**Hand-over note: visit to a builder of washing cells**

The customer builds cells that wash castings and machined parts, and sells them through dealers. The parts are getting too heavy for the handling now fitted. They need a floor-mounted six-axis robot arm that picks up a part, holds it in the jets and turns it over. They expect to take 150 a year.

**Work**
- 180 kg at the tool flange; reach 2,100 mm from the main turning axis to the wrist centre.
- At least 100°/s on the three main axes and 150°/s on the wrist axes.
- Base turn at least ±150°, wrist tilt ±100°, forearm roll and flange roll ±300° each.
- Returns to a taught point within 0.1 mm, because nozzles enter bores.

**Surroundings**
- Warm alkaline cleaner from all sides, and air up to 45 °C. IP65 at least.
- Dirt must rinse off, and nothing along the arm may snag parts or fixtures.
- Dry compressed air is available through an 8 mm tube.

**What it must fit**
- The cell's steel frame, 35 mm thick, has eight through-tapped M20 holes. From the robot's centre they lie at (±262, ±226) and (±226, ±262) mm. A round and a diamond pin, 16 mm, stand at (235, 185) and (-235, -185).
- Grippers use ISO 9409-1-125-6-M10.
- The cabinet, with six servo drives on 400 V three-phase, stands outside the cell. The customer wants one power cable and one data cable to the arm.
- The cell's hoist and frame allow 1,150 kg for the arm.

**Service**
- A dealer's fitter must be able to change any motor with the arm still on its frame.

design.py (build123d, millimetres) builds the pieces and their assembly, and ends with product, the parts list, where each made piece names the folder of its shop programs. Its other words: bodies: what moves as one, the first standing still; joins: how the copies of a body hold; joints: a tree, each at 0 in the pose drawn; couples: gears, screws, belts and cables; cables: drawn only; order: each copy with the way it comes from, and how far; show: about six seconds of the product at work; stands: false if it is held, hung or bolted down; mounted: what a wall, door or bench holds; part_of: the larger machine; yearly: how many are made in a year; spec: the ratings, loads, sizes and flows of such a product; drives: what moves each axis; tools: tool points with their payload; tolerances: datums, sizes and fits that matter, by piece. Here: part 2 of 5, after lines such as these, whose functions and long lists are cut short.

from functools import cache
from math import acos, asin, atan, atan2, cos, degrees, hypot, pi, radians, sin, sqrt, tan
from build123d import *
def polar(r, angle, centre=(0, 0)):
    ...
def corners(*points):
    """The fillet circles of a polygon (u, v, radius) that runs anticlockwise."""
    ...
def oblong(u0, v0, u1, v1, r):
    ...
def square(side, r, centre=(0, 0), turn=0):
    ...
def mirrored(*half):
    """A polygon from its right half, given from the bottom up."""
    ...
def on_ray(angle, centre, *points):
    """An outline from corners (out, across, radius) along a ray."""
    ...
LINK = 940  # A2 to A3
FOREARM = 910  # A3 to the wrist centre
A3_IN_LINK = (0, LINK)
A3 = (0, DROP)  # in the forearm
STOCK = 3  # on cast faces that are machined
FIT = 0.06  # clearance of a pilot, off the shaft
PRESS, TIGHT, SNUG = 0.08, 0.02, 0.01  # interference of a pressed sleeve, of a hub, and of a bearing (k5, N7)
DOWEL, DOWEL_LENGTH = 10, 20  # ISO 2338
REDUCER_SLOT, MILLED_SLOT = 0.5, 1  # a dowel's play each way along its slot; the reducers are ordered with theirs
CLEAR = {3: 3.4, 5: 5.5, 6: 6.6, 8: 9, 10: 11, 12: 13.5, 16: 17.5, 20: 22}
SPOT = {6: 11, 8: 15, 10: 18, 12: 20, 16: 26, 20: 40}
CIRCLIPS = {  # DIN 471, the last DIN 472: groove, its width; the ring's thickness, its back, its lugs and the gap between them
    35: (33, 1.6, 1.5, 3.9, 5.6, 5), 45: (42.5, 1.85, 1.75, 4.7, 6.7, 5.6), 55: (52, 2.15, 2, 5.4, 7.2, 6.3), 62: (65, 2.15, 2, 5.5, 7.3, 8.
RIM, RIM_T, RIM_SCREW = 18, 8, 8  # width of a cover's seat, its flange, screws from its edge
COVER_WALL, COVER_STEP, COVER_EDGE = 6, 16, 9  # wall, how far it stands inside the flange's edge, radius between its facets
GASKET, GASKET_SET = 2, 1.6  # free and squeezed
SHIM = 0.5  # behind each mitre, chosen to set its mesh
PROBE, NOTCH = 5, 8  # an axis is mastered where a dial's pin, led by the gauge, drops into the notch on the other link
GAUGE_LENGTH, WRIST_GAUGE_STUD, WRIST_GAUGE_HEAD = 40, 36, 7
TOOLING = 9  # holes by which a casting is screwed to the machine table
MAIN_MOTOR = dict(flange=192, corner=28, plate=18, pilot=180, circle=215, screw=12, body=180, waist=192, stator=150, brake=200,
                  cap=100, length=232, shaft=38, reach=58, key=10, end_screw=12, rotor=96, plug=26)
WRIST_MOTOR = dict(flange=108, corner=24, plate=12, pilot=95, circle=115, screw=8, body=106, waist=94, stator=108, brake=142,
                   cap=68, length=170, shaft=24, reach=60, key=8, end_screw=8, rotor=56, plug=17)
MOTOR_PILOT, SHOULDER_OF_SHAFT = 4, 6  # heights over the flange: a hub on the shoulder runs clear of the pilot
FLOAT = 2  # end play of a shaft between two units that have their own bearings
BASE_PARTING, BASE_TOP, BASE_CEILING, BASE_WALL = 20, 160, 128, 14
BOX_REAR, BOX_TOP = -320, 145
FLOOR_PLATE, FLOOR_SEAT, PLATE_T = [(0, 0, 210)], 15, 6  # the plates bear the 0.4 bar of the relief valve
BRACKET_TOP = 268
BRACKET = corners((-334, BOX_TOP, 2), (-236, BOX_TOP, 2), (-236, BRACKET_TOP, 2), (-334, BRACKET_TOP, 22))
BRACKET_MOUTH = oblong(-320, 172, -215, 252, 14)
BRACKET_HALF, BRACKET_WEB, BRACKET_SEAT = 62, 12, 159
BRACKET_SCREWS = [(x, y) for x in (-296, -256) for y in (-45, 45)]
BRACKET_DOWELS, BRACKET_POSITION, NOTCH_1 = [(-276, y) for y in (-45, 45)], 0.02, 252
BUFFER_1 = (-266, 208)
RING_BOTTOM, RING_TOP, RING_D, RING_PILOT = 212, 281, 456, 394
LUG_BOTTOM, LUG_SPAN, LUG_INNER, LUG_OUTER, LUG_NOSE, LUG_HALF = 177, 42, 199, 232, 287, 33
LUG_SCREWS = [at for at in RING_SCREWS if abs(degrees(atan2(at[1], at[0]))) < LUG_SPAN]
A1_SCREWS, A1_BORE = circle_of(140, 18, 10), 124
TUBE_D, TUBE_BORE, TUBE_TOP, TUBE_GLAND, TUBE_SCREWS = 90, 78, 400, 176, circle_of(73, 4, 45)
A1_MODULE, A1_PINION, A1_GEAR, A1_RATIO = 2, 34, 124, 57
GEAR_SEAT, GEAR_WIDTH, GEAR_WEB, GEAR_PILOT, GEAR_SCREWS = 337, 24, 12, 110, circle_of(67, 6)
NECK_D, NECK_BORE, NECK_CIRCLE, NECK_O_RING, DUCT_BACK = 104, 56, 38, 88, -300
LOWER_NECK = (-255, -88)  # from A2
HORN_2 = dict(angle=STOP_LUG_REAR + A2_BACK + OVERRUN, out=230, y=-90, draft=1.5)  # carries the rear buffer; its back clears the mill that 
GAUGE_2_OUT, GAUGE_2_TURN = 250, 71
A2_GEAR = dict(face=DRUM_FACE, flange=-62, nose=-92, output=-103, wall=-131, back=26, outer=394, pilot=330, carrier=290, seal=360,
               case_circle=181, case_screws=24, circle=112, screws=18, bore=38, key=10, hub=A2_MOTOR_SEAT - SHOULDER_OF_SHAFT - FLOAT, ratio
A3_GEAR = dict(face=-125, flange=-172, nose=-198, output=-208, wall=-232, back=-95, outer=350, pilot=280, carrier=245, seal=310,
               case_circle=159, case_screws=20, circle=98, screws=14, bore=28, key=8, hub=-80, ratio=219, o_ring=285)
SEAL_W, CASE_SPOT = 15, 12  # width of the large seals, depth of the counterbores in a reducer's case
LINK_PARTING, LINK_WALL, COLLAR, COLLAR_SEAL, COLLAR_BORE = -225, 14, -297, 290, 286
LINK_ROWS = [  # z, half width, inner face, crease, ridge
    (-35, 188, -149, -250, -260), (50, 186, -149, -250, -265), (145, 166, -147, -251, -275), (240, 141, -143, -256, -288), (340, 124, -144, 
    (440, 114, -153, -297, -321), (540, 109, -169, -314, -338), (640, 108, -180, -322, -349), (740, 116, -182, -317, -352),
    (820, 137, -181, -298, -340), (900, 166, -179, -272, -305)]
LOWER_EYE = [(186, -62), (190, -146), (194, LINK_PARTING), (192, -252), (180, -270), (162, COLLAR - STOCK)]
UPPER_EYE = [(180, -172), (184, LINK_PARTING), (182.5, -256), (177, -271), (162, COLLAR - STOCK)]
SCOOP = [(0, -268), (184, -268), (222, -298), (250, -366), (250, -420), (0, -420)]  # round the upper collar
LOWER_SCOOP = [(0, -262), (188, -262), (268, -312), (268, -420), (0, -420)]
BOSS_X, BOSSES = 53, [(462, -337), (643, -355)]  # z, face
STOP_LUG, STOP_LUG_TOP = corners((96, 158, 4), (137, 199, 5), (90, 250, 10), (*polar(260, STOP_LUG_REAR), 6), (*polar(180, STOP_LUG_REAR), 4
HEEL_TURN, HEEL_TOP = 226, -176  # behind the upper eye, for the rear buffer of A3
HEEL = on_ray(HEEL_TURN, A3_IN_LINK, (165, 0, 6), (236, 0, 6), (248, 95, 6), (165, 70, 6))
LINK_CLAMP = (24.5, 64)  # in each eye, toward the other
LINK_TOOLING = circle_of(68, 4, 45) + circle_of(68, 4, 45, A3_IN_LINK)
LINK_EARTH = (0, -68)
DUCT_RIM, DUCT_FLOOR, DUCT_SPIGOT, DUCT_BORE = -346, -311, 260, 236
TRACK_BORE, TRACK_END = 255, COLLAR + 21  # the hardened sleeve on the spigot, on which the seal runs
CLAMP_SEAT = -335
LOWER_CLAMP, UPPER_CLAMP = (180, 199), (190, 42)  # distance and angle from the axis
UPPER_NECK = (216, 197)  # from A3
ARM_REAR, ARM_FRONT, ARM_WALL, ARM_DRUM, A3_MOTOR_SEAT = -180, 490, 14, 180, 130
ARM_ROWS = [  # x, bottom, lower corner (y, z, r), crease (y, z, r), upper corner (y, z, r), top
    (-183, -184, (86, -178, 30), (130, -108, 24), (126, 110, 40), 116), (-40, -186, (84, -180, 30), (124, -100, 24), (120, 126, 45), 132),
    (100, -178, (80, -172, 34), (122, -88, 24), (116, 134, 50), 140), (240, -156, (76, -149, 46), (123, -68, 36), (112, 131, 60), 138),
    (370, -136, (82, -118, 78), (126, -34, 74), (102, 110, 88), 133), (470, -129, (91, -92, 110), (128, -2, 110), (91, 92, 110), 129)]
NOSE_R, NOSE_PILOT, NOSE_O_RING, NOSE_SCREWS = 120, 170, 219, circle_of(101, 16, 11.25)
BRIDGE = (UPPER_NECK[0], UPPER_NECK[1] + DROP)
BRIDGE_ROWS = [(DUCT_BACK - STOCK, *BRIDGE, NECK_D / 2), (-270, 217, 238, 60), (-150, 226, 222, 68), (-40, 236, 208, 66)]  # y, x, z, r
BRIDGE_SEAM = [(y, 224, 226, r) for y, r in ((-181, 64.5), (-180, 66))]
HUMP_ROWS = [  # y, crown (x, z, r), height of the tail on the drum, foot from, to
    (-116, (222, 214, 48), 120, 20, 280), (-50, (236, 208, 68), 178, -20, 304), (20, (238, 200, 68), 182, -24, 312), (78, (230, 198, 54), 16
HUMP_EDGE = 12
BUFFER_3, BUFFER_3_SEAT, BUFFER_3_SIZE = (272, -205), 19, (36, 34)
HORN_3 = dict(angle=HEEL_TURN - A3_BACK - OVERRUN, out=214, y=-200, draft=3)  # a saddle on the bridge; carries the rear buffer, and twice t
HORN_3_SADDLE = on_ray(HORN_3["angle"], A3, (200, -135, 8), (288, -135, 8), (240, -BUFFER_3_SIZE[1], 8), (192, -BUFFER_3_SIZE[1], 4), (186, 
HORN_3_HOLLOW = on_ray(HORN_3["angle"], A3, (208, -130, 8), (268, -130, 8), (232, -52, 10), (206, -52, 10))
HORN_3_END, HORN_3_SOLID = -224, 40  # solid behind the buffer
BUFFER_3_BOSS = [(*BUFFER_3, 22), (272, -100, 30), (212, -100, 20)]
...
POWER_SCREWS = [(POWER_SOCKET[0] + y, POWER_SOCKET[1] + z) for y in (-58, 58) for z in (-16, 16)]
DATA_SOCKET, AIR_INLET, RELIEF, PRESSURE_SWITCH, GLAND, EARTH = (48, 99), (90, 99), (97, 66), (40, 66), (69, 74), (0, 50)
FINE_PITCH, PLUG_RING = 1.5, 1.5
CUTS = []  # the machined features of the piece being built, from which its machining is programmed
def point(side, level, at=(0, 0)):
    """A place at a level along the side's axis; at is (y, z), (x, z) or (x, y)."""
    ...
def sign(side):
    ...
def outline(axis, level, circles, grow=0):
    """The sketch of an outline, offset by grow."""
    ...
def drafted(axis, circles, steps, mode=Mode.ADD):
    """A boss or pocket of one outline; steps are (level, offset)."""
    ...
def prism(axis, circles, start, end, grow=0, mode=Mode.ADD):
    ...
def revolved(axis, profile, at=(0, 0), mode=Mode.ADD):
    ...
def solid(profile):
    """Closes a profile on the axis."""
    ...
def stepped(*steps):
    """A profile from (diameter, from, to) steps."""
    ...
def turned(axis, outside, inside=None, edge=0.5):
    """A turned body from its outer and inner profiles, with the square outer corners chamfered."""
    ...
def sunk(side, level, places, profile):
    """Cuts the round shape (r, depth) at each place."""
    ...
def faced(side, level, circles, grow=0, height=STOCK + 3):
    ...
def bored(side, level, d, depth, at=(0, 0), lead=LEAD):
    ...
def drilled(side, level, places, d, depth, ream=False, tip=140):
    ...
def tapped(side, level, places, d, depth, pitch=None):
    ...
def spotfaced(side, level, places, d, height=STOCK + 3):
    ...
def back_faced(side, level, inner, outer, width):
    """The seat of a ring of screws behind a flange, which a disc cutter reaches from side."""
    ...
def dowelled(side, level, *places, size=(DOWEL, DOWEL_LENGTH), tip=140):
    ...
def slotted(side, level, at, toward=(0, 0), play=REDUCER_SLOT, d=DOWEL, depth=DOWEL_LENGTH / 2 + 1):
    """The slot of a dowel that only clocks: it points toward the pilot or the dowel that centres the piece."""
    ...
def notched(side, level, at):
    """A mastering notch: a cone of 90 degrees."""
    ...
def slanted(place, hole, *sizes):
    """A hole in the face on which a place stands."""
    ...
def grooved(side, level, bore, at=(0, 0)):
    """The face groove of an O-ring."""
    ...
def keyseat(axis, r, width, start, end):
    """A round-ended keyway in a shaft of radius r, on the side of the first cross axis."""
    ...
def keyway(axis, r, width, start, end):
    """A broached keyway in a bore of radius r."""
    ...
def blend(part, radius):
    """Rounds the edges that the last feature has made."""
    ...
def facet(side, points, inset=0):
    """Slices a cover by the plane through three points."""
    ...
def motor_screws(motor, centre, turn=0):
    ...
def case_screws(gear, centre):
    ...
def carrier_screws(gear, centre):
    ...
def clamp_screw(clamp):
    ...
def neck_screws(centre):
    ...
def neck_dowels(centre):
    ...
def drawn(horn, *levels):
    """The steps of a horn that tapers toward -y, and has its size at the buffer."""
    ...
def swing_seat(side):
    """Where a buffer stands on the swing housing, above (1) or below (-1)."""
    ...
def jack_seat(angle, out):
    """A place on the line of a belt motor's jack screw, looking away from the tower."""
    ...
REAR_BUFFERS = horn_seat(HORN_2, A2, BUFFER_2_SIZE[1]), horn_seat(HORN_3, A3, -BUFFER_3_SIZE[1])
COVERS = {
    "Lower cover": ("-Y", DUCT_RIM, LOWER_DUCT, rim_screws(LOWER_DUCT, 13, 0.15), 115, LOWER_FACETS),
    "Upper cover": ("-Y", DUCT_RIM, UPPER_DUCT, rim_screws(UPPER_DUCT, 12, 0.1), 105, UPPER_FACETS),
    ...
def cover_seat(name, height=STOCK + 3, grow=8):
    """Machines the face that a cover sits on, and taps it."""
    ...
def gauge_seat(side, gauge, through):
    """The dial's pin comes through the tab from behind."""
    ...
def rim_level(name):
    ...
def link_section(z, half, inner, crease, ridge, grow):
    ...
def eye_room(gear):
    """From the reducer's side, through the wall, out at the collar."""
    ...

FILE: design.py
@cache
def link_skin():
    with BuildPart() as skin:
        loft([link_section(*row, 0) for row in LINK_ROWS])
        revolved("Y", LOWER_SCOOP, mode=Mode.SUBTRACT)
        blend(skin, 10)
        revolved("Y", SCOOP, A3_IN_LINK, Mode.SUBTRACT)
        revolved("Y", solid(LOWER_EYE))
        revolved("Y", solid(UPPER_EYE), A3_IN_LINK)
        drafted("Y", STOP_LUG, [(y, (HORN_2["y"] - y) * tan(radians(HORN_2["draft"]))) for y in (-160, STOP_LUG_TOP)])
        drafted("Y", HEEL, [(y, (HORN_3["y"] - y) * tan(radians(HORN_3["draft"]))) for y in (LINK_PARTING, HEEL_TOP)])
        revolved("Y", solid([(13, HEEL_TOP - 24), (10, HEEL_TOP)]), NOTCH_3)
        drafted("Y", on_ray(-21, (0, 0), (180, -32, 3), (190, -32, 3), (195.5, 0, 170), (190, 32, 3), (180, 32, 3)), [(LINK_PARTING, 1.5), (-130, -0.5)])  # pad on the eye
        for z, face in BOSSES:  # for the user's fittings
            for s in (1, -1):
                drafted("Y", [(s * BOSS_X, z, 13), (s * (BOSS_X - 20), z - 7, 5)], [(face + 36, 4), (face + 2, 0), (face, -2)])
                blend(skin, 5)
    return skin.part


@cache
def link_room():
    with BuildPart() as room:
        loft([link_section(*row, -LINK_WALL) for row in LINK_ROWS])
        for scoop, at in ((LOWER_SCOOP, (0, 0)), (SCOOP, A3_IN_LINK)):
            revolved("Y", [(r and r + 8, y + 13) for r, y in scoop], at, Mode.SUBTRACT)
        revolved("Y", solid([(178, -170), (166, -204), (128, A3_GEAR["wall"] - 4)]), A3_IN_LINK, Mode.SUBTRACT)
        revolved("Y", eye_room(A2_GEAR))
        revolved("Y", eye_room(A3_GEAR), A3_IN_LINK)
    return room.part


def make_link_arm():
    skin, room = link_skin(), link_room()
    with BuildPart() as link:
        add(skin)
        add(room, mode=Mode.SUBTRACT)
        drilled("-Y", A2_GEAR["wall"] - 4, LINK_TOOLING[:4], TOOLING, 34)
        drilled("-Y", A3_GEAR["wall"] - 4, LINK_TOOLING[4:], TOOLING, 30)
        for gear, at in ((A2_GEAR, (0, 0)), (A3_GEAR, A3_IN_LINK)):
            mouth, shoulder = gear["flange"] - 3, gear["nose"] - 3
            faced("+Y", mouth, [(*at, gear["seal"] / 2 + 32)], height=STOCK + 1)
            bored("+Y", mouth, gear["seal"], SEAL_W + 2, at)
            bored("+Y", mouth - SEAL_W - 2, gear["pilot"] + 6, mouth - SEAL_W - 2 - shoulder, at, 0)
            bored("+Y", shoulder, gear["carrier"], shoulder - gear["output"], at)
            drilled("+Y", gear["output"], carrier_screws(gear, at), CLEAR[16], 34)
            dowelled("+Y", gear["output"], polar(gear["circle"], 90, at))
            faced("-Y", COLLAR, [(*at, 170)])
            bored("-Y", COLLAR, COLLAR_SEAL, SEAL_W + 2, at)
            spotfaced("-Y", gear["wall"], carrier_screws(gear, at), SPOT[16])
        spotfaced("-Y", A2_GEAR["wall"], [LINK_EARTH], SPOT[16])
        tapped("-Y", A2_GEAR["wall"], [LINK_EARTH], 8, 19)
        tapped("-Y", A2_GEAR["wall"] - 2, [LINK_CLAMP], 6, 16)
        tapped("-Y", A3_GEAR["wall"] - 2, [(LINK_CLAMP[0], LINK - LINK_CLAMP[1])], 6, 16)
        notched("+Y", STOP_LUG_TOP, polar(GAUGE_2_OUT, GAUGE_2_TURN))
        notched("+Y", HEEL_TOP, NOTCH_3)
        for z, face in BOSSES:
            tapped("-Y", face, [(s * BOSS_X, z) for s in (1, -1)], 8, 12)
    return link.part


# ================================================================ Cable ducts
def duct_skin(circles, neck):
    with BuildPart() as skin:
        drafted("Y", circles, [(DUCT_RIM - STOCK, 0), (DUCT_BACK - 6, -1.5), (DUCT_BACK - 1, -6)])
        revolved("Y", solid([(TRACK_BORE / 2 + STOCK + 1, DUCT_BACK - 4), (TRACK_BORE / 2 + STOCK, TRACK_END)]))
        revolved("Y", solid([(NECK_D / 2 + 1, DUCT_BACK - 4), (NECK_D / 2, DUCT_BACK + STOCK)]), neck)
    return skin.part


def duct_room(circles, neck, clamp):
    with BuildPart() as room:
        drafted("Y", circles, [(DUCT_RIM - STOCK - 1, -RIM + 1), (DUCT_FLOOR - 4, -RIM), (DUCT_FLOOR - 1, -RIM - 3)])
        revolved("Y", solid([(DUCT_BORE / 2 + 4, DUCT_FLOOR - 2), (DUCT_BORE / 2, DUCT_FLOOR + 3), (DUCT_BORE / 2 - 1, TRACK_END + 4)]))
        revolved("Y", solid([(NECK_BORE / 2 + 1, DUCT_FLOOR - 2), (NECK_BORE / 2, DUCT_BACK + 5)]), neck)
        revolved("Y", solid([(12, DUCT_FLOOR), (10, CLAMP_SEAT)]), clamp_screw(clamp), Mode.SUBTRACT)
    return room.part


def duct(cover, neck, clamp):
    skin, room = duct_skin(COVERS[cover][2], neck), duct_room(COVERS[cover][2], neck, clamp)
    with BuildPart() as part:
        add(skin)
        add(room, mode=Mode.SUBTRACT)
        drilled("+Y", DUCT_BACK + STOCK, neck_screws(neck), CLEAR[8], 18)
        cover_seat(cover)
        spotfaced("-Y", DUCT_FLOOR, neck_screws(neck), SPOT[8], 3)
        tapped("-Y", CLAMP_SEAT, [clamp_screw(clamp)], 6, 16)
        faced("+Y", DUCT_BACK, [(*neck, 60)], height=STOCK + 1)
        grooved("+Y", DUCT_BACK, NECK_O_RING, neck)
        drilled("+Y", DUCT_BACK, neck_dowels(neck)[1:], DOWEL, 14, ream=True)
        slotted("+Y", DUCT_BACK, *neck_dowels(neck), MILLED_SLOT, depth=14)
        r = (TRACK_BORE + PRESS) / 2
        revolved("Y", [(r + 20, DUCT_BACK), (r, DUCT_BACK), (r, TRACK_END - 1), (r - 2, TRACK_END + 1), (r + 20, TRACK_END + 1)], mode=Mode.SUBTRACT)
        CUTS.append(dict(kind="spigot", side="+Y", level=DUCT_BACK, top=TRACK_END, d=2 * r, lead=1, at=(0, 0)))
    return part.part


def make_lower_duct():
    return duct("Lower cover", LOWER_NECK, LOWER_CLAMP)


def make_upper_duct():
    return duct("Upper cover", UPPER_NECK, UPPER_CLAMP)


# ================================================================ Covers
@cache
def cover_form(name, inset):
    """The faceted crown of a cover, or with an inset the room in it."""
    side, _, circles, _, height, facets = COVERS[name]
    start, rise = (-STOCK - 1, height - inset + STOCK + 1) if inset else (1, height - 1)
    with BuildPart() as form:
        drafted(side, circles, [(rim_level(name) + sign(side) * start, -COVER_STEP - inset),
                                (rim_level(name) + sign(side) * (start + rise), -COVER_STEP - inset - rise * tan(radians(2)))])
        for points in facets:
            facet(side, points, inset)
        foot = form.faces().sort_by(Axis(point(side, 0), point(side, sign(side))))[0]
        fillet(form.edges() - foot.edges(), COVER_EDGE - inset)
    return form.part


@cache
def cover_skin(name):
    side, _, circles, *_ = COVERS[name]
    crown = cover_form(name, 0)
    with BuildPart() as skin:
        drafted(side, circles, [(rim_level(name) + sign(side) * rise, grow) for rise, grow in ((-STOCK, 0), (RIM_T - 1.5, -0.4), (RIM_T, -2))])
        add(crown)
        blend(skin, 2)
    return skin.part


def opposite(side):
    return "+-"[side[0] == "+"] + side[1]


def cover(name):
    side, _, circles, screws, *_ = COVERS[name]
    skin, room, level = cover_skin(name), cover_form(name, COVER_WALL), rim_level(name)
    with BuildPart() as part:
        add(skin)
        add(room, mode=Mode.SUBTRACT)
        drilled(opposite(side), level - sign(side) * STOCK, screws, CLEAR[6], STOCK + RIM_T + 2)
        faced(opposite(side), level, circles, 4)
    return part.part


def make_lower_cover():
    return cover("Lower cover")


def make_upper_cover():
    return cover("Upper cover")


def make_a1_hood():
    return cover("A1 hood")


def make_a2_cover():
    return cover("A2 cover")


def make_a3_cover():
    return cover("A3 cover")


def make_rear_hood():
    return cover("Rear hood")


# ================================================================ Forearm
def arm_section(x, bottom, lower, crease, upper, top, grow):
    return outline("X", x, mirrored((0, bottom, 110), lower, crease, upper, (0, top, 110)), grow)


def hump_section(y, crown, tail, start, end, grow):
    return outline("Y", y, [(start, 90, 22), (end - 22, 90, 22), crown, (start + 18, tail, 36)], grow)


@cache
def forearm_skin():
    with BuildPart() as hump:
        loft([hump_section(*row, 0) for row in HUMP_ROWS])
        fillet(hump.faces().sort_by(Axis.Y)[-1].edges(), HUMP_EDGE)
    with BuildPart() as skin:
        loft([arm_section(*row, 0) for row in ARM_ROWS])
        revolved("X", solid([(NOSE_R - 8, 440), (NOSE_R + 1.5, 462), (NOSE_R + 0.5, ARM_FRONT + STOCK)]))
        revolved("Y", solid([(ARM_DRUM - 2, A3_GEAR["face"] - STOCK), (ARM_DRUM + 2, 0), (ARM_DRUM - 14, 24)]), A3)
        drafted("Y", A3_COVER, [(4, 4), (A3_MOTOR_SEAT + STOCK, 0)])
        loft([outline("Y", y, [(x, z, r)]) for y, x, z, r in sorted(BRIDGE_ROWS + BRIDGE_SEAM)], ruled=True)
        add(hump.part)
        drafted("Z", BUFFER_3_BOSS, [(BUFFER_3_SEAT, 0), (90, 1), (100, -7)])
        blend(skin, 10)
        drafted("Y", [(*GAUGE_3[0], 14), (150, -160, 12), (90, -150, 16)], [(GAUGE_3[1] - STOCK, 0), (-78, 1)])
        blend(skin, 4)
        drafted("Y", HORN_3_SADDLE, drawn(HORN_3, HORN_3_END, -60))
        fillet([edge for edge in skin.edges(Select.NEW) if edge.center().Y < BRIDGE_SEAM[0][0] or abs(edge.center().Y - HUMP_ROWS[0][0]) < 0.1], 4)
    return skin.part


@cache
def forearm_room():
    face, seat_y = A3_GEAR["face"], A3_MOTOR_SEAT
    with BuildPart() as room:
        loft([arm_section(*row, -ARM_WALL) for row in ARM_ROWS])
        split(bisect_by=Plane.YZ.offset(ARM_REAR + 24), keep=Keep.TOP)
        split(bisect_by=Plane.YZ.offset(ARM_FRONT - 34), keep=Keep.BOTTOM)
        revolved("Y", solid([(160, -80), (164, 0), (156, 8)]), A3)
        drafted("Y", A3_COVER, [(20, 3 - ARM_WALL), (seat_y - 19, -ARM_WALL)])
        loft([hump_section(y + shift, *row, -ARM_WALL) for shift, (y, *row) in zip((16, 0, 0, -14), HUMP_ROWS)])
        revolved("Y", solid([(124, seat_y - 28), (128, seat_y)]), A3, Mode.SUBTRACT)
        drafted("Y", A3_COVER, [(seat_y - 20, 2), (seat_y, 3)], Mode.SUBTRACT)
        prism("X", oblong(-100, -BULKHEAD_HALF, 130, BULKHEAD_HALF, 12), BULKHEAD[0] + 2, BULKHEAD[1], mode=Mode.SUBTRACT)
        revolved("X", solid([(RETAINER_D / 2 + 1, BULKHEAD[0] - STOCK), (RETAINER_D / 2 + 2, BULKHEAD[1])]), mode=Mode.SUBTRACT)
        prism("X", ARM_OPENING, ARM_REAR - 20, A4_BELT + PULLEY_W / 2 + 2)
        revolved("Y", solid([(174, face - 5), (172, face + 30), (154, face + 34), (152, face + 47)]), A3, Mode.SUBTRACT)
        revolved("X", solid([(RETAINER_BORE / 2, BULKHEAD[0] - 5), (RETAINER_BORE / 2, BULKHEAD[1] + 5)]))
        revolved("X", solid([(NOSE_PILOT / 2 - STOCK, 440), (NOSE_PILOT / 2 - STOCK, ARM_FRONT + 20)]))
        revolved("Y", solid([(A3_GEAR["pilot"] / 2 - STOCK, face - 20), (A3_GEAR["pilot"] / 2 - STOCK - 1, face + 35), (36, face + 35), (36, -60)]), A3)
        revolved("Y", solid([(87, 90), (87, seat_y + 20)]), A3)
        prism("Y", A3_WINDOW, 60, seat_y + 20)
        loft([outline("Y", y, [(x, z, r - ARM_WALL)]) for y, x, z, r in BRIDGE_ROWS[1:]], ruled=True)
        revolved("Y", solid([(NECK_BORE / 2, DUCT_BACK - 20), (NECK_BORE / 2, DUCT_BACK + 26), (NECK_BORE / 2 + 5, DUCT_BACK + 32)]), BRIDGE)
        prism("Y", HORN_3_HOLLOW, HORN_3_END + HORN_3_SOLID, -62)
        prism("Z", BUFFER_3_HOLLOW, BUFFER_3_SEAT + ARM_WALL, 86)
        prism("Z", [(*BUFFER_3, 9), (*BUFFER_3_HOLLOW[0][:2], 15)], BUFFER_3_SEAT + 26, 84)
    return room.part


def make_forearm():
    skin, room = forearm_skin(), forearm_room()
    with BuildPart() as arm:
        add(skin)
        add(room, mode=Mode.SUBTRACT)
        drilled("-Y", A3_GEAR["face"] + 33, ARM_TOOLING, TOOLING, 18)
        drilled("-X", BULKHEAD[0] + 2, BULKHEAD_TOOLING, TOOLING, 24)
        faced("-Y", A3_GEAR["face"], [(*A3, ARM_DRUM + 6)], height=8)
        bored("-Y", A3_GEAR["face"], A3_GEAR["pilot"], 32, A3)
        grooved("-Y", A3_GEAR["face"], A3_GEAR["o_ring"], A3)
        tapped("-Y", A3_GEAR["face"], case_screws(A3_GEAR, A3), 12, 23)
        dowelled("-Y", A3_GEAR["face"], polar(A3_GEAR["case_circle"], 90, A3))
        faced("-Y", DUCT_BACK, [(*BRIDGE, 60)])
        tapped("-Y", DUCT_BACK, neck_screws(BRIDGE), 8, 18)
        dowelled("-Y", DUCT_BACK, *neck_dowels(BRIDGE))
        gauge_seat("-Y", GAUGE_3, 36)
        cover_seat("A3 cover")
        bored("+Y", A3_MOTOR_SEAT, MAIN_MOTOR["pilot"], 6, A3)
        tapped("+Y", A3_MOTOR_SEAT, motor_screws(MAIN_MOTOR, A3), 12, 32)
        tapped("+Y", A3_MOTOR_SEAT, [(BAR_X, z) for z in BAR_SCREWS], 6, 15)
        faced("+X", ARM_FRONT, [(0, 0, NOSE_R + 8)])
        bored("+X", ARM_FRONT, NOSE_PILOT, 8)
        grooved("+X", ARM_FRONT, NOSE_O_RING)
        tapped("+X", ARM_FRONT, NOSE_SCREWS, 10, 24)
        slotted("+X", ARM_FRONT, NOSE_DOWEL, play=MILLED_SLOT)
        faced("-X", ARM_REAR, oblong(-145, -195, 145, 145, 20))
        tapped("-X", ARM_REAR, CARRIER_SCREWS, 8, 16)
        dowelled("-X", ARM_REAR, *CARRIER_DOWELS)
        faced("-X", BULKHEAD[0], [(0, 0, RETAINER_D / 2 + 2)], height=STOCK + 1)
        bored("-X", BULKHEAD[0], A4_BEARING[1] - A4_BEARING_GRIP, A4_BEARING[2] - NIP)
        tapped("-X", BULKHEAD[0], RETAINER_SCREWS, 6, 13)
        tapped("-Z", BUFFER_3_SEAT, [BUFFER_3], 10, 16)
        slanted(REAR_BUFFERS[1], tapped, 10, 16)
    return arm.part


@cache
def motor_carrier_casting():
    with BuildPart() as casting:
        drafted("X", HOOD, [(ARM_REAR + STOCK, 0), (CARRIER_FACE - STOCK, -0.6)])
        drafted("X", square(TOWER, 26, turn=45), [(CARRIER_FACE, 0), (A6_MOTOR_SEAT - STOCK, -1.5)])
        for at, d in [((0, 0), 88), (A4_MOTOR, 88), (A5_MOTOR, 88), (CONDUIT_AT, CONDUIT_BORE - 1), *((at, 20) for at in BELT_WINDOWS)]:
            revolved("X", solid([(d / 2 - 1, ARM_REAR + 5), (d / 2 + 1.5, A6_MOTOR_SEAT - 5)]), at, Mode.SUBTRACT)
    return casting.part


def make_motor_carrier():
    casting = motor_carrier_casting()
    with BuildPart() as carrier:
        add(casting)
        drilled("+X", ARM_REAR + STOCK, CARRIER_SCREWS, CLEAR[8], 25)
        faced("+X", ARM_REAR, HOOD, 6)
        dowelled("+X", ARM_REAR, CARRIER_DOWELS[1])
        slotted("+X", ARM_REAR, *CARRIER_DOWELS, MILLED_SLOT)
        bored("+X", ARM_REAR, CONDUIT_D - 1, CONDUIT_SEAT, CONDUIT_AT)
        bored("+X", ARM_REAR, 92, 5)  # clear of the A5 pulley's flange
        faced("-X", A6_MOTOR_SEAT, [(0, 0, 76)])
        island = square(116, 28, turn=45)
        add(Solid.extrude(outline("X", CARRIER_FACE, HOOD, 6) - outline("X", CARRIER_FACE, island), point("X", -6)), mode=Mode.SUBTRACT)
        CUTS.append(dict(kind="face", side="-X", level=CARRIER_FACE, circles=HOOD, grow=6, height=6, island=island))
        tapped("-X", CARRIER_FACE, COVERS["Rear hood"][3], 6, 19)
        bored("-X", A6_MOTOR_SEAT, WRIST_MOTOR["pilot"], 6)
        tapped("-X", A6_MOTOR_SEAT, motor_screws(WRIST_MOTOR, (0, 0), 45), 8, 16)
        for at, angle in zip((A4_MOTOR, A5_MOTOR), TOWER_TURNS):
            bored("-X", CARRIER_FACE, WRIST_MOTOR["pilot"] + 2 * TAKE_UP, 6, at)
            tapped("-X", CARRIER_FACE, motor_screws(WRIST_MOTOR, at, 45), 6, 11.5)  # blind, so that no air passes
            slanted(jack_seat(angle, TOWER / 2), tapped, 6, 24)
            slanted(jack_seat(angle, -TOWER / 2), drilled, CLEAR[6], 24)  # for its key
    return carrier.part


def make_bearing_retainer():
    with BuildPart() as plate:
        with BuildSketch(Plane.XY.offset(BULKHEAD[0])):
            Circle(RETAINER_D / 2)
            Circle(RETAINER_BORE / 2, mode=Mode.SUBTRACT)
            with Locations(*RETAINER_SCREWS):
                Circle(CLEAR[6] / 2, mode=Mode.SUBTRACT)
        extrude(amount=-PLATE_T)
    return plate.part

def make_conduit():
    start = ARM_REAR - CONDUIT_SEAT
    with BuildPart() as tube:
        turned("Z", stepped((CONDUIT_D - 1 + PRESS, start, ARM_REAR + 1), (CONDUIT_D, ARM_REAR + 1, CONDUIT_END)), stepped((CONDUIT_BORE, start, CONDUIT_END)))
    return tube.part


def make_harness_bar():
    with BuildPart() as bar:
        with Locations((0, 0, sum(BAR_SCREWS) / 2)):
            Box(*BAR, BAR_SCREWS[0] - BAR_SCREWS[1] + 16, align=(Align.CENTER, Align.MIN, Align.CENTER))
        drilled("-Y", 0, [(0, z) for z in BAR_SCREWS], CLEAR[6], BAR[1] + 1)
        tapped("-Y", 0, [(0, z) for z in BAR_CLAMPS], 6, BAR[1] + 2)
    return bar.part


# ================================================================ Wrist castings
@cache
def wrist_skin():
    with BuildPart() as skin:
        loft([outline("X", x, mirrored((0, -h, r + 8), (w - 1.5, 2 - h, r), (w, 0, 60), (w - 1.5, h - 2, r), (0, h, r + 8))) for x, w, h, r in NECK_ROWS])
        revolved("X", solid([(WRIST_FLANGE_R, WRIST_REAR - STOCK), (WRIST_FLANGE_R - 1, WRIST_REAR + WRIST_FLANGE + 2), (56, WRIST_REAR + WRIST_FLANGE + 5)]))
        revolved("Y", solid([(EYE_R - 4, EYE_FACE - STOCK), (EYE_R, EYE_FACE + 2), (EYE_R, A5_FLANGE - 4), (A5_FLANGE_R, A5_FLANGE - 1), (A5_FLANGE_R, A5_OUTPUT + STOCK)]))
        blend(skin, 4)
        with Locations(*(point("X", SCALLOP_X, polar(SCALLOP_OUT, flank + s * SCALLOP_TURN)) for flank in (0, 180) for s in (1, -1))):
            Sphere(SCALLOP_R, rotation=(0, 90, 0), mode=Mode.SUBTRACT)
        for s in (1, -1):  # ribs on the neck's flanks
            drafted("Z", [(-196, s * 58, 14), (-132, s * 44, 9)], [(-23, -4), (-19, -0.5), (0, 0), (19, -0.5), (23, -4)])
        drafted("Z", corners((-118, -44, 3), (-82, EYE_FACE - STOCK, 6), (-40, EYE_FACE - STOCK, 3), (-40, -44, 3)), [(-13, -1.5), (0, -0.5), (13, -1.5)])  # for the notch of A5
    return skin.part


@cache
def wrist_room():
    with BuildPart() as room:
        revolved("X", solid([(NECK_CARTRIDGE / 2 - STOCK, WRIST_REAR - 20), (NECK_CARTRIDGE / 2 - STOCK, -86), (NECK_CARTRIDGE / 2 + 1, -82), (NECK_CARTRIDGE / 2 + 1, -10)]))
        revolved("Y", solid([(TRUNNION_BORE / 2 - STOCK, EYE_FACE - 20), (TRUNNION_BORE / 2 - STOCK, -37), (44, -35), (44, 42), (39, 46), (39, A5_OUTPUT + 20)]))
    return room.part


def make_wrist_body():
    skin, room = wrist_skin(), wrist_room()
    with BuildPart() as wrist:
        add(skin)
        add(room, mode=Mode.SUBTRACT)
        drilled("+Y", A5_OUTPUT + STOCK, A5_SCREWS, CLEAR[8], 22)
        faced("+Y", A5_OUTPUT, [(0, 0, A5_FLANGE_R + 6)])
        bored("+Y", A5_OUTPUT, NECK_CARTRIDGE, 12)
        dowelled("+Y", A5_OUTPUT, A5_DOWEL)
        grooved("+Y", A5_OUTPUT, A5_O_RINGS["carrier"])
        faced("-Y", EYE_FACE, [(0, 0, EYE_R + 4), (-76, 0, 22)])
        notched("-Y", EYE_FACE, GAUGE_5[0])
        bored("-Y", EYE_FACE, TRUNNION_BORE - SNUG, -EYE_FACE - TRUNNION_BEARING)
        spotfaced("-Y", A5_FLANGE, A5_SCREWS, 14)
        spotfaced("+Z", PLUG_5_SEAT, [PLUG_5], 27)
        tapped("+Z", PLUG_5_SEAT, [PLUG_5], 18, 14)
        faced("-X", WRIST_REAR, [(0, 0, WRIST_FLANGE_R + 6)])
        bored("-X", WRIST_REAR, NECK_PILOT, 8)
        bored("-X", WRIST_REAR + 8, NECK_CARTRIDGE, 128)
        tapped("-X", WRIST_REAR + 8, NECK_CARTRIDGE_SCREWS, 6, 12)
        grooved("-X", WRIST_REAR, WRIST_O_RING)
        drilled("-X", WRIST_REAR, WRIST_SCREWS, CLEAR[10], 20)
        dowelled("-X", WRIST_REAR, WRIST_DOWEL)
        back_faced("-X", WRIST_REAR + WRIST_FLANGE, 68, WRIST_FLANGE_R, 5)
    return wrist.part


@cache
def swing_skin():
    with BuildPart() as flat_cutter:
        prism("Z", BARREL_FLAT, -60, 60)
    with BuildPart() as skin:
        revolved("X", SWING_BARREL)
        add([flat_cutter.part.rotate(Axis.X, 45 + 90 * k) for k in range(4)], mode=Mode.SUBTRACT)
        drafted("Y", OVAL, [(SWING_RIM - STOCK, 0), (-110, -1), (SWING_INNER - 8, -6), (SWING_INNER, -14)])
        revolved("Y", solid([(37, SWING_INNER - 5), (35, -50), (34.5, 23), (29, 28)]), LAY)  # the A5 carrier's screws pass over its end
        drafted("Y", corners((92, -34, 10), (140, -72, 10), (140, 72, 10), (92, 34, 10)), [(SWING_INNER - 6, 0), (50, 0)])
        drafted("Y", oblong(112, -CAP_LUG_HALF, 146, CAP_LUG_HALF, 12), [(16, 0), (CAP_JOINT + STOCK, -1)])
        with Locations(swing_seat(1), swing_seat(-1)):
            Cone(14, 11, 14, align=(Align.CENTER, Align.CENTER, Align.MAX))
    return skin.part


@cache
def swing_room():
    with BuildPart() as room:
        drafted("Y", GEAR_CASE, [(SWING_RIM - 20, 0.5), (SWING_FLOOR - STOCK, -0.5)])
        revolved("Y", solid([(CARTRIDGE / 2 - STOCK, SWING_FLOOR - 5), (CARTRIDGE / 2 - STOCK, SWING_INNER + 20)]))
        revolved("Y", solid([(CARTRIDGE / 2 - STOCK, SWING_FLOOR - 5), (CARTRIDGE / 2 - STOCK, -42), (28.5, -38), (28.5, 20)]), LAY)
        revolved("X", solid([(28, LAY[0]), (28, 145), (A6_PILOT / 2 - STOCK, 146), (A6_PILOT / 2 - STOCK, A6_FACE + 20)]))
    return room.part


def make_swing_housing():
    skin, room = swing_skin(), swing_room()
    with BuildPart() as swing:
        add(skin)
        add(room, mode=Mode.SUBTRACT)
        faced("-Y", SWING_RIM, OVAL, 6)
        faced("-Y", SWING_FLOOR, [(0, 0, 54), (*LAY, 50)])
        for at, depth in (((0, 0), SWING_INNER - SWING_FLOOR + 1), (LAY, 70)):
            bored("-Y", SWING_FLOOR, CARTRIDGE, depth, at)
            tapped("-Y", SWING_FLOOR, [(at[0] + x, z) for x, z in CARTRIDGE_SCREWS], 6, 14)
        tapped("-Y", SWING_RIM, OVAL_SCREWS, 6, 13)
        tapped("-Y", SWING_RIM, [GAUGE_5[0]], 10, 26)
        drilled("-Y", SWING_RIM, [GAUGE_5[0]], PROBE + 1, SWING_INNER - SWING_RIM)
        spotfaced("+Z", GAUGE_6[1], [GAUGE_6[0]], 22, 18)
        tapped("+Z", GAUGE_6[1], [GAUGE_6[0]], 10, WRIST_GAUGE_STUD + 2)
        drilled("+Z", GAUGE_6[1], [GAUGE_6[0]], PROBE + 1, 60)
        for side in (1, -1):
            slanted(swing_seat(side), tapped, 6, 13)
        faced("+Y", CAP_JOINT, oblong(85, -100, 143, 100, 10), height=40)
        tapped("+Y", CAP_JOINT, CAP_LUG_SCREWS, 12, 25)
        dowelled("+Y", CAP_JOINT, *LUG_DOWELS, size=(LUG_DOWEL[0] - 2 * TIGHT, LUG_DOWEL[1]), tip=118)  # the dowels stay in this piece
        faced("+X", A6_FACE, [(0, 0, 110)])
        bored("+X", A6_FACE, A6_PILOT, 31)
        grooved("+X", A6_FACE, A6_O_RING)
        tapped("+X", A6_FACE, A6_SCREWS, 8, 18)
        dowelled("+X", A6_FACE, A6_DOWEL)
    return swing.part


@cache
def a5_cap_skin():
    with BuildPart() as skin:
        revolved("Y", solid([(CAP_R, CAP_MOUTH - STOCK), (CAP_R - 1, 112), (CAP_R - 5, 126), (CAP_R - 15, CAP_OUTER), (40, CAP_OUTER + 3)]))
        drafted("Y", corners((50, -96, 10), (141, -CAP_LUG_HALF - 2, 12), (141, CAP_LUG_HALF + 2, 12), (50, 96, 10)), [(CAP_MOUTH - STOCK, 0), (116, -1.5), (120, -2.5)])
    return skin.part


@cache
def a5_cap_room():
    with BuildPart() as room:
        revolved("Y", solid([(A5_CASE / 2 - STOCK, CAP_MOUTH - 5), (A5_CASE / 2 - STOCK - 2, A5_BACK - STOCK), (72, A5_BACK - STOCK), (68, A5_BACK + 5)]))
    return room.part


def make_a5_cap():
    skin, room = a5_cap_skin(), a5_cap_room()
    with BuildPart() as cap:
        add(skin)
        add(room, mode=Mode.SUBTRACT)
        drilled("+Y", CAP_OUTER + STOCK, CAP_SCREWS, CLEAR[8], 27)
        faced("-Y", CAP_MOUTH, [(0, 0, CAP_R + 6), (135, -76, 20), (135, 76, 20)])
        faced("-Y", CAP_JOINT, oblong(110, -110, 165, 110, 10), height=12)
        bored("-Y", CAP_MOUTH, CAP_SEAL, SEAL_W + 1)
        bored("-Y", CAP_MOUTH + SEAL_W + 1, A5_CASE, A5_BACK - CAP_MOUTH - SEAL_W - 1)
        drilled("-Y", CAP_JOINT, CAP_LUG_SCREWS, CLEAR[12], 56)
        dowelled("-Y", CAP_JOINT, LUG_DOWELS[1], size=LUG_DOWEL)
        slotted("-Y", CAP_JOINT, *LUG_DOWELS, MILLED_SLOT, LUG_DOWEL[0], LUG_DOWEL[1] / 2 + 1)
        dowelled("-Y", A5_BACK, CAP_DOWEL)
        spotfaced("+Y", CAP_OUTER - 7, CAP_SCREWS, SPOT[8], 12)
        spotfaced("+Y", CAP_LUG_SEAT, CAP_LUG_SCREWS, SPOT[12], 20)
        spotfaced("+Y", CAP_OUTER + 1, [(0, 0)], 30)
        tapped("+Y", CAP_OUTER + 1, [(0, 0)], 18, 18)
    return cap.part


@cache
def oval_cover_casting():
    level = SWING_RIM - GASKET_SET
    with BuildPart() as casting:
        drafted("Y", OVAL, [(level + STOCK, -0.5), (level - 7, 0), (level - 13, -4), (OVAL_TOP + 2, -11), (OVAL_TOP, -20)])
        drafted("Y", [(0, 0, 50), (*LAY, 48)], [(level + STOCK + 1, 2), (level - 7, -2)], Mode.SUBTRACT)
    return casting.part


def make_oval_cover():
    casting, level = oval_cover_casting(), SWING_RIM - GASKET_SET
    with BuildPart() as part:
        add(casting)
        drilled("+Y", level + STOCK, OVAL_SCREWS, CLEAR[6], 14)
        drilled("+Y", level + STOCK, [GAUGE_5[0]], CLEAR[10], 18)
        faced("+Y", level, OVAL, 4)
        spotfaced("-Y", level - 9, OVAL_SCREWS, 13, 12)
        spotfaced("-Y", OVAL_TOP + 2, [PLUG_6], 27)
        tapped("-Y", OVAL_TOP + 2, [PLUG_6], 18, 13)
        spotfaced("-Y", GAUGE_5[1], [GAUGE_5[0]], 26, 10)
    return part.part


# ================================================================ Stops
def make_stop_bracket():
    with BuildPart() as bracket:
        prism("Y", BRACKET, -BRACKET_HALF, BRACKET_HALF)
        for side in ("-Y", "+Y"):
            faced(side, sign(side) * BRACKET_WEB, BRACKET_MOUTH, height=BRACKET_HALF - BRACKET_WEB)
        tapped("+Y", BRACKET_WEB, [BUFFER_1], 10, 2 * BRACKET_WEB + 3)
        spotfaced("+Z", BRACKET_SEAT, BRACKET_SCREWS, SPOT[12], BRACKET_TOP - BRACKET_SEAT)
        drilled("-Z", BOX_TOP, BRACKET_SCREWS, CLEAR[12], BRACKET_SEAT - BOX_TOP + 1)
        dowelled("-Z", BOX_TOP, *BRACKET_DOWELS)
        notched("+Z", BRACKET_TOP, (-NOTCH_1, 0))
    return bracket.part


def make_stop_lug():
    with BuildPart() as lug:
        with BuildSketch(Plane.XY.offset(LUG_BOTTOM)) as plan:
            Circle(LUG_OUTER)
            with Locations((LUG_NOSE, 0)):
                Rectangle(LUG_NOSE - LUG_INNER, 2 * LUG_HALF, align=(Align.MAX, Align.CENTER))
            Circle(LUG_INNER, mode=Mode.SUBTRACT)
            Polygon((0, 0), polar(2 * LUG_NOSE, -LUG_SPAN), polar(2 * LUG_NOSE, LUG_SPAN), align=None, mode=Mode.INTERSECT)
            fillet([v for v in plan.vertices() if abs(abs(v.Y) - LUG_HALF) < 0.01], 9)
        extrude(amount=RING_BOTTOM - LUG_BOTTOM)
        drilled("-Z", LUG_BOTTOM, LUG_SCREWS, CLEAR[12], RING_BOTTOM - LUG_BOTTOM + 1)
    return lug.part


def make_mastering_gauge():
    """Leads the dial's pin toward the notch."""
    with BuildPart() as gauge:
        turned("Z", stepped((10, -11, -3), (8, -3, 0), (20, 0, 10), (16, 10, GAUGE_LENGTH)), edge=0.8)  # M10 stud with its relief
        drilled("+Z", GAUGE_LENGTH, [(0, 0)], PROBE, GAUGE_LENGTH + 12, ream=True)
    return gauge.part


def make_wrist_gauge():
    """Its M6 thread takes the dial, and in work the screw that closes it."""
    with BuildPart() as gauge:
        turned("Z", stepped((10, -WRIST_GAUGE_STUD, -3), (8, -3, 0), (20, 0, WRIST_GAUGE_HEAD)), edge=0.8)
        drilled("+Z", WRIST_GAUGE_HEAD, [(0, 0)], PROBE, WRIST_GAUGE_HEAD + WRIST_GAUGE_STUD + 1, ream=True)
        tapped("+Z", WRIST_GAUGE_HEAD, [(0, 0)], 6, 7.5)
    return gauge.part


# ================================================================ Plates and gaskets
def flat(name, level, thickness, window=False):
    side, _, circles, screws, *_ = COVERS[name]
    prism(side, circles, level, level + sign(side) * thickness, -window)
    if window:
        prism(side, circles, level, level + sign(side) * thickness, 1 - RIM, Mode.SUBTRACT)
    sunk(side, level, screws, solid([(CLEAR[6] / 2, 0), (CLEAR[6] / 2, -thickness)]))


def gasket(name):
    side, level, *_ = COVERS[name]
    with BuildPart() as sheet:
        flat(name, level - sign(side) * (GASKET - GASKET_SET) / 2, GASKET, window=True)
    return sheet.part


def make_lower_gasket():
    return gasket("Lower cover")


def make_upper_gasket():
    return gasket("Upper cover")


def make_a1_gasket():
    return gasket("A1 hood")


def make_a2_gasket():
    return gasket("A2 cover")


def make_a3_gasket():
    return gasket("A3 cover")


def make_hood_gasket():
    return gasket("Rear hood")


def make_connector_gasket():
    return gasket("Connector plate")


def make_floor_gasket():
    return gasket("Floor plate")


def make_oval_gasket():
    level = SWING_RIM + (GASKET - GASKET_SET) / 2
    with BuildPart() as sheet:
        prism("Y", OVAL, level, level - GASKET, -0.5)
        prism("Y", GEAR_CASE, level, level - GASKET, 0.5, Mode.SUBTRACT)
        for places, d in ((OVAL_SCREWS, CLEAR[6]), ([GAUGE_5[0]], CLEAR[10])):
            sunk("+Y", level, places, solid([(d / 2, 0), (d / 2, GASKET)]))
    return sheet.part


PANEL_BACK = rim_level("Connector plate")
PANEL_FACE = PANEL_BACK - PLATE_T


def make_floor_plate():
    with BuildPart() as plate:
        flat("Floor plate", rim_level("Floor plate"), PLATE_T)
    return plate.part


def make_connector_plate():
    through = PLATE_T + 3
    with BuildPart() as plate:
        flat("Connector plate", PANEL_BACK, PLATE_T)
        prism("X", POWER_WINDOW, PANEL_FACE, BOX_REAR, mode=Mode.SUBTRACT)
        drilled("-X", PANEL_FACE, RAILS, CLEAR[5], through)
        tapped("-X", PANEL_FACE, POWER_SCREWS, 5, through)
        tapped("-X", PANEL_FACE, [EARTH], 8, through)
        tapped("-X", PANEL_FACE, [DATA_SOCKET], 16, through, FINE_PITCH)
        tapped("-X", PANEL_FACE, [AIR_INLET, RELIEF, PRESSURE_SWITCH, GLAND], 12, through, FINE_PITCH)
    return plate.part


def make_board_rail():
    with BuildPart() as rail:
        Box(RAIL_LENGTH, RAIL, RAIL, align=(Align.MIN, Align.CENTER, Align.CENTER))
        tapped("-X", 0, [(0, 0)], 5, 12)
        tapped("+Z", RAIL / 2, [(BOARD_AT[0] - PANEL_BACK + y, 0) for _, y in BOARD_HOLES[:2]], 3, RAIL + 2)
    return rail.part


def make_resolver_board():
    with BuildPart() as board:
        with BuildSketch():
            Rectangle(*BOARD)
            with Locations(*BOARD_HOLES):
                Circle(1.6, mode=Mode.SUBTRACT)
        extrude(amount=BOARD_T)
    return board.part


# ================================================================ Gears
# All gears run in oil, and are drawn as finished. After hardening they go out to a gear shop, which power hones the spurs' flanks to DIN 3962 quality 6
# and laps the mitres in marked pairs. The mitres' teeth are straight, for want of a spiral bevel generator
def involute_flank(module, teeth, backlash, root):
    """Points (radius, half the tooth's angle) from the root to the tip, at 20 degrees."""
    pitch = module * teeth / 2
    base, inv = pitch * cos(radians(20)), lambda angle: tan(angle) - angle
    start = max(base, pitch - root * module)
    half = lambda r: degrees((pi * module - backlash) / 4 / pitch + inv(radians(20)) - inv(acos(min(base / r, 1))))
    return [(r, half(r)) for r in (start + (pitch + module + 0.2 - start) * (k / 5) ** 1.4 for k in range(6))]


def spur_teeth(module, teeth, start, end, backlash=SPUR_BACKLASH):
    flank, step = involute_flank(module, teeth, backlash, 1.25), 360 / teeth
    root, tip = module * (teeth / 2 - 1.25), module * (teeth / 2 + 1) + 1
    sides = [[Vector(*polar(r, step / 2 + s * (step / 2 - half)), start) for r, half in flank] for s in (-1, 1)]
    feet = [Vector(*polar(root, step / 2 + s * (step / 2 - flank[0][1])), start) for s in (-1, 1)]
    crown = Vector(*polar(tip, step / 2), start)
    edges = [Edge.make_line(*feet), *(edge for side in sides for edge in (Edge.make_spline(side), Edge.make_line(side[-1], crown)))]
    edges += [Edge.make_line(foot, side[0]) for foot, side in zip(feet, sides) if (foot - side[0]).length > 1e-6]
    gap = Solid.extrude(Face(Wire(edges)), (0, 0, end - start))
    add([gap.rotate(Axis.Z, step * k) for k in range(teeth)], mode=Mode.SUBTRACT)
    CUTS.append(dict(kind="hob", module=module, teeth=teeth, start=start, end=end, backlash=backlash))


def spline_d(teeth):
    return SPLINE_MODULE * (teeth + 2)


def spline_steps(teeth, start, end):
    """The blank of a spline on a shaft's end, after the neck into which the hob runs out."""
    return (SPLINE_MODULE * (teeth - 3), start, start + RUN_OUT), (spline_d(teeth), start + RUN_OUT, end)


def spline_teeth(teeth, start, end):
    spur_teeth(SPLINE_MODULE, teeth, start + RUN_OUT, end, SPLINE_BACKLASH)


def spline_flank(teeth):
    return involute_flank(SPLINE_MODULE, teeth, 0, 0.9)


def spline_bore(teeth, start, end):
    """The broached mate of a spline."""
    left, right = ([Vector(*polar(r, s * half), start) for r, half in spline_flank(teeth)] for s in (-1, 1))
    inside = Vector(left[0].X - 1, 0, start)
    edges = [Edge.make_spline(left), Edge.make_line(left[-1], right[-1]), Edge.make_spline(right), Edge.make_line(right[0], inside), Edge.make_line(inside, left[0])]
    groove = Solid.extrude(Face(Wire(edges)), (0, 0, end - start))
    add([groove.rotate(Axis.Z, 360 * k / teeth) for k in range(teeth)], mode=Mode.SUBTRACT)
    CUTS.append(dict(kind="spline", teeth=teeth, start=start, end=end))


def mitre_point(gear, height, share=1.0):
    """(r, z) on the back cone, at a height above the pitch cone; the apex is the origin."""
    pitch = MITRE_MODULE * gear["teeth"] / 2
    return (pitch + height / sqrt(2)) * share, (pitch - height / sqrt(2)) * share


def toe_share(gear):
    return 1 - gear["face"] / hypot(*mitre_point(gear, 0))


def mitre_gap(gear):
    """One flank of a tooth gap on the back cone: (half width, height above the pitch cone), from the root up."""
    teeth = gear["teeth"] * sqrt(2)
    pitch = MITRE_MODULE * teeth / 2
    flank = [polar(r, 180 / teeth - half) for r, half in involute_flank(MITRE_MODULE, teeth, MITRE_BACKLASH, MITRE_ROOT - 0.1)]
    return [(flank[0][1], -MITRE_ROOT * MITRE_MODULE), *[(across, up - pitch) for up, across in flank], (flank[-1][1] + 0.4, MITRE_MODULE + 0.8)]


def mitre_teeth(gear):
    flank = mitre_gap(gear)
    ends = []
    for share in (toe_share(gear) - 0.04, 1.04):
        left, right = ([Vector(r, s * across * share, z) for across, up in flank for r, z in [mitre_point(gear, up, share)]] for s in (-1, 1))
        ends.append(Wire([Edge.make_line(left[1], left[0]), Edge.make_line(left[0], right[0]), Edge.make_line(right[0], right[1]), Edge.make_spline(right[1:]),
                          Edge.make_line(right[-1], left[-1]), Edge.make_spline(left[:0:-1])]))
    gap = Solid.make_loft(ends, ruled=True)
    add([gap.rotate(Axis.Z, 360 * k / gear["teeth"]) for k in range(gear["teeth"])], mode=Mode.SUBTRACT)


def mitre_rim(gear, front):
    """The toothed rim's outer profile from toe to heel, and the toe's inner cone down to the front face."""
    toe, heel = mitre_point(gear, MITRE_MODULE, toe_share(gear)), mitre_point(gear, -2 * MITRE_MODULE)
    return [toe, mitre_point(gear, MITRE_MODULE), heel], [toe, (sum(toe) - front, front)]


def make_a6_mitre():
    outside, inside = mitre_rim(A6_MITRE, MITRE_FRONT)
    with BuildPart() as gear:
        turned("Z", [*outside, *stepped((28, outside[-1][1], MITRE_BACK - 2), (23, MITRE_BACK - 2, MITRE_BACK - SHIM))],
               [*inside, *stepped((ROD_D - TIGHT, MITRE_FRONT, MITRE_BACK - SHIM))], edge=0.3)
        mitre_teeth(A6_MITRE)
        keyway("Z", ROD_D / 2, 5, MITRE_FRONT - 1, MITRE_BACK - SHIM)
    return gear.part


def make_a5_input_gear():
    """Holds the bearings and the seal of the A6 stub."""
    outside, inside = mitre_rim(A5_MITRE, 32)
    (near, far), (groove, width, *_) = A5_BEARINGS, CIRCLIPS[45]
    clip, seal, floor, end = far + 12 + SHIM, MITRE_BACK + 13, STUB_BEARING + 9, FOREARM - A5_TUBE["end"] + A5_TUBE["spline"] - FLOAT
    with BuildPart() as gear:
        turned("Z", [*outside, (30, 50), *stepped((60, 50, near - 3), (51, near - 3, near - SHIM), (45 + SNUG, near - SHIM, clip), (groove, clip, clip + width),
                                                  (45 + SNUG, clip + width, A5_SHANK_END - 3)), (21, A5_SHANK_END), *stepped(*spline_steps(A5_SPLINE, A5_SHANK_END, end))],
               [*inside, *stepped((48, 32, MITRE_BACK), (42 - SNUG, MITRE_BACK, seal), (35, seal, seal + 9), (33, seal + 9, STUB_BEARING),
                                  (32 - SNUG, STUB_BEARING, STUB_BEARING + 7), (28, STUB_BEARING + 7, floor)), (12.5, floor), *stepped((STUB_D, floor + 0.9, end))], edge=0.3)
        mitre_teeth(A5_MITRE)
        spline_teeth(A5_SPLINE, A5_SHANK_END, end)
    return gear.part


def make_a5_output_gear():
    outside, inside = mitre_rim(A5_MITRE, 32)
    with BuildPart() as gear:
        turned("Z", [*outside, *stepped((40, outside[-1][1], A5_OUTPUT), (28, A5_OUTPUT, A5_OUTPUT + 2 - SHIM), (20 + TIGHT, A5_OUTPUT + 2 - SHIM, 86))],
               [*inside, *stepped((14, 32, 46)), (0, 46), (0, 86)], edge=0.3)
        mitre_teeth(A5_MITRE)
        keyseat("Z", 10, 6, 61, 81)
    return gear.part


def spur(teeth):
    hub = SHAFT_BEARINGS[1] + 9
    with BuildPart() as gear:
        turned("Z", stepped((23, hub, hub + 2), (26, hub + 2, SPUR_FROM), (SPUR_MODULE * (teeth + 2), SPUR_FROM, SPUR_TO)), stepped((ROD_D, hub, SPUR_TO)), edge=0.3)
        spur_teeth(SPUR_MODULE, teeth, SPUR_FROM, SPUR_TO)
        keyway("Z", ROD_D / 2, 5, hub, SPUR_TO)
    return gear.part


def make_cross_spur():
    return spur(CROSS_SPUR)


def make_lay_spur():
    return spur(LAY_SPUR)


def make_a1_pinion():
    end, d = -MAIN_MOTOR["reach"] - 2, MAIN_MOTOR["shaft"]
    top = end + GEAR_WIDTH + 4
    with BuildPart() as pinion:
        turned("Z", stepped((A1_MODULE * (A1_PINION + 2), end, top), (56, top, -SHOULDER_OF_SHAFT)), stepped((d, end, -SHOULDER_OF_SHAFT)))
        spur_teeth(A1_MODULE, A1_PINION, end, top)
        keyway("Z", d / 2, MAIN_MOTOR["key"], end, -SHOULDER_OF_SHAFT)
    return pinion.part


def make_a1_gear():
    top, web = GEAR_SEAT + GEAR_WIDTH, GEAR_SEAT + GEAR_WEB
    with BuildPart() as gear:
        turned("Z", stepped((A1_MODULE * (A1_GEAR + 2), GEAR_SEAT, top)), stepped((GEAR_PILOT, GEAR_SEAT, web), (214, web, top)))
        spur_teeth(A1_MODULE, A1_GEAR, GEAR_SEAT, top)
        drilled("-Z", GEAR_SEAT, GEAR_SCREWS, CLEAR[8], GEAR_WEB + 1)
    return gear.part


# ================================================================ Shafts, sleeves and cartridges
def make_cable_tube():
    """Pressed into its flange until their undersides are flush. A cone of under 20 degrees at each end of its track leads the O-ring and the lip on."""
    start, seat_end, r = BASE_CEILING - 8, BASE_CEILING + 12, TUBE_BORE / 2
    with BuildPart() as tube:
        turned("Z", [*stepped((TUBE_D - 2 + PRESS, start, seat_end)), (TUBE_D / 2, seat_end + LIP_LEAD[1]), (TUBE_D / 2, TUBE_TOP - 5), (TUBE_D / 2 - 1.5, TUBE_TOP)],
               [(r + 3, start), (r, start + 6), (r, TUBE_TOP - 6), (r + 3, TUBE_TOP)])
    return tube.part


def make_tube_flange():
    start, end = BASE_CEILING - 8, BASE_CEILING + 12
    with BuildPart() as flange:
        turned("Z", stepped((164, start, BASE_CEILING), (A1_BORE - FIT, BASE_CEILING, end)), stepped((TUBE_D - 2, start, end)))
        drilled("-Z", start, TUBE_SCREWS, CLEAR[6], 9)
    return flange.part


def make_pinion_washer():
    with BuildPart() as washer:
        turned("Z", stepped((50, 0, 4)), stepped((CLEAR[12], 0, 4)))
    return washer.part


A3_SHAFT_END = A3_MOTOR_SEAT - MAIN_MOTOR["reach"] - FLOAT
A3_SLEEVE, A3_COUPLING_SCREW = A3_SHAFT_END - 36, A3_SHAFT_END + 30
A3_SOCKET = A3_GEAR["hub"] - 45


def make_a3_shaft():
    d = A3_GEAR["bore"]
    with BuildPart() as shaft:
        turned("Z", stepped((d - 0.03, A3_SOCKET, A3_SLEEVE - 6), (44, A3_SLEEVE - 6, A3_SLEEVE), (MAIN_MOTOR["shaft"] + 0.03, A3_SLEEVE, A3_SHAFT_END)))
        keyseat("Z", d / 2, 8, A3_SOCKET + 6, A3_SOCKET + 38)
        keyseat("Z", MAIN_MOTOR["shaft"] / 2, 10, A3_SLEEVE + 2, A3_SLEEVE + 34)
    return shaft.part


def make_a3_coupling():
    end = A3_MOTOR_SEAT - SHOULDER_OF_SHAFT
    with BuildPart() as sleeve:
        turned("Z", stepped((58, A3_SLEEVE, end)), stepped((MAIN_MOTOR["shaft"], A3_SLEEVE, end)))
        keyway("Z", MAIN_MOTOR["shaft"] / 2, 10, A3_SLEEVE, end)
        tapped("+Y", 29, [(0, A3_COUPLING_SCREW)], 6, 12)
    return sleeve.part


def tube_keys(tube):
    return (tube["start"] + 3, tube["start"] + 23), (tube["end"] - 25, tube["end"] - 5)


def bearing_end(tube):
    """The steps of a tube's seat for its pulley and bearing, and of the groove of the circlip that is the bearing's shoulder."""
    groove, width, *_ = CIRCLIPS[tube["seat"]]
    return (tube["seat"] + SNUG, tube["start"], tube["clip"]), (groove, tube["clip"], tube["clip"] + width)


def spline_relief(tube, teeth, mouth):
    """The profile of the groove behind a tube's spline."""
    r, deep, floor = tube["bore"] / 2, spline_d(teeth) / 2 + 0.5, mouth - tube["spline"]
    return (r, floor - SPLINE_RELIEF), (deep, floor - SPLINE_RELIEF), (deep, floor), (r, floor)


def make_a4_shaft():
    start, end, d = (A4_TUBE[word] for word in ("start", "end", "seat"))
    rear, front = bearing_end(A4_TUBE), end - A4_TUBE["front"]
    with BuildPart() as shaft:
        turned("Z", stepped(*rear, (A4_TUBE["outer"], rear[-1][2], front), (d - 0.03, front, end)), stepped((A4_TUBE["bore"], start, end)), edge=0.3)
        for key in tube_keys(A4_TUBE):
            keyseat("Z", d / 2, A4_TUBE["key"], *key)
    return shaft.part


def make_a5_shaft():
    start, end, d = (A5_TUBE[word] for word in ("start", "end", "seat"))
    rear, r = bearing_end(A5_TUBE), A5_TUBE["bore"] / 2
    with BuildPart() as shaft:
        turned("Z", stepped(*rear, (A5_TUBE["outer"], rear[-1][2], end)), [(r, start), *spline_relief(A5_TUBE, A5_SPLINE, end), (r, end - 2.5), (r + 2.5, end)], edge=0.3)
        keyseat("Z", d / 2, A5_TUBE["key"], *tube_keys(A5_TUBE)[0])
        spline_bore(A5_SPLINE, end - A5_TUBE["spline"], end)
    return shaft.part


def make_a6_shaft():
    start, end, d = (A6_TUBE[word] for word in ("start", "end", "outer"))
    mouth, wide, r = end - A6_TUBE["mouth"], STUB_NECK / 2 + 0.25, A6_TUBE["bore"] / 2
    with BuildPart() as shaft:
        turned("Z", stepped((d, start, end)), [*stepped((SPIGOT_D, start, SPIGOT_END + 1)), (r, SPIGOT_END + 2), *spline_relief(A6_TUBE, A6_SPLINE, mouth),
                                               (r, mouth - 2), (wide, mouth), (wide, end)], edge=0.4)
        spline_bore(A6_SPLINE, mouth - A6_TUBE["spline"], mouth)
        drilled("+Y", d / 2, [CROSS_PIN_AT], CROSS_PIN[0], d + 2, ream=True)
    return shaft.part

def make_a6_coupling():
    floor, start, bore = A6_MOTOR_SEAT + WRIST_MOTOR["reach"], A6_TUBE["start"], WRIST_MOTOR["shaft"]
    _, near, far = COUPLING_RELIEF
    with BuildPart() as hub:
        turned("Z", stepped((COUPLING_D, COUPLING_FROM, COUPLING_TO), (STUB_NECK, COUPLING_TO, start), (SPIGOT_D - 0.03, start, SPIGOT_END)),
               [*stepped((bore, COUPLING_FROM, near), COUPLING_RELIEF, (bore, far, floor)), (0, floor), (0, SPIGOT_END)], edge=0.4)
        keyway("Z", bore / 2, WRIST_MOTOR["key"], COUPLING_FROM, (near + far) / 2)
        tapped("+Y", COUPLING_D / 2, [(0, COUPLING_SCREW)], 6, 10)
        drilled("+Y", SPIGOT_D / 2, [CROSS_PIN_AT], CROSS_PIN[0], SPIGOT_D + 2, ream=True)
    return hub.part


STUB_SPLINE = FOREARM - A6_TUBE["end"] - 4, FOREARM - A6_TUBE["end"] + A6_TUBE["mouth"] + A6_TUBE["spline"] - 1.5
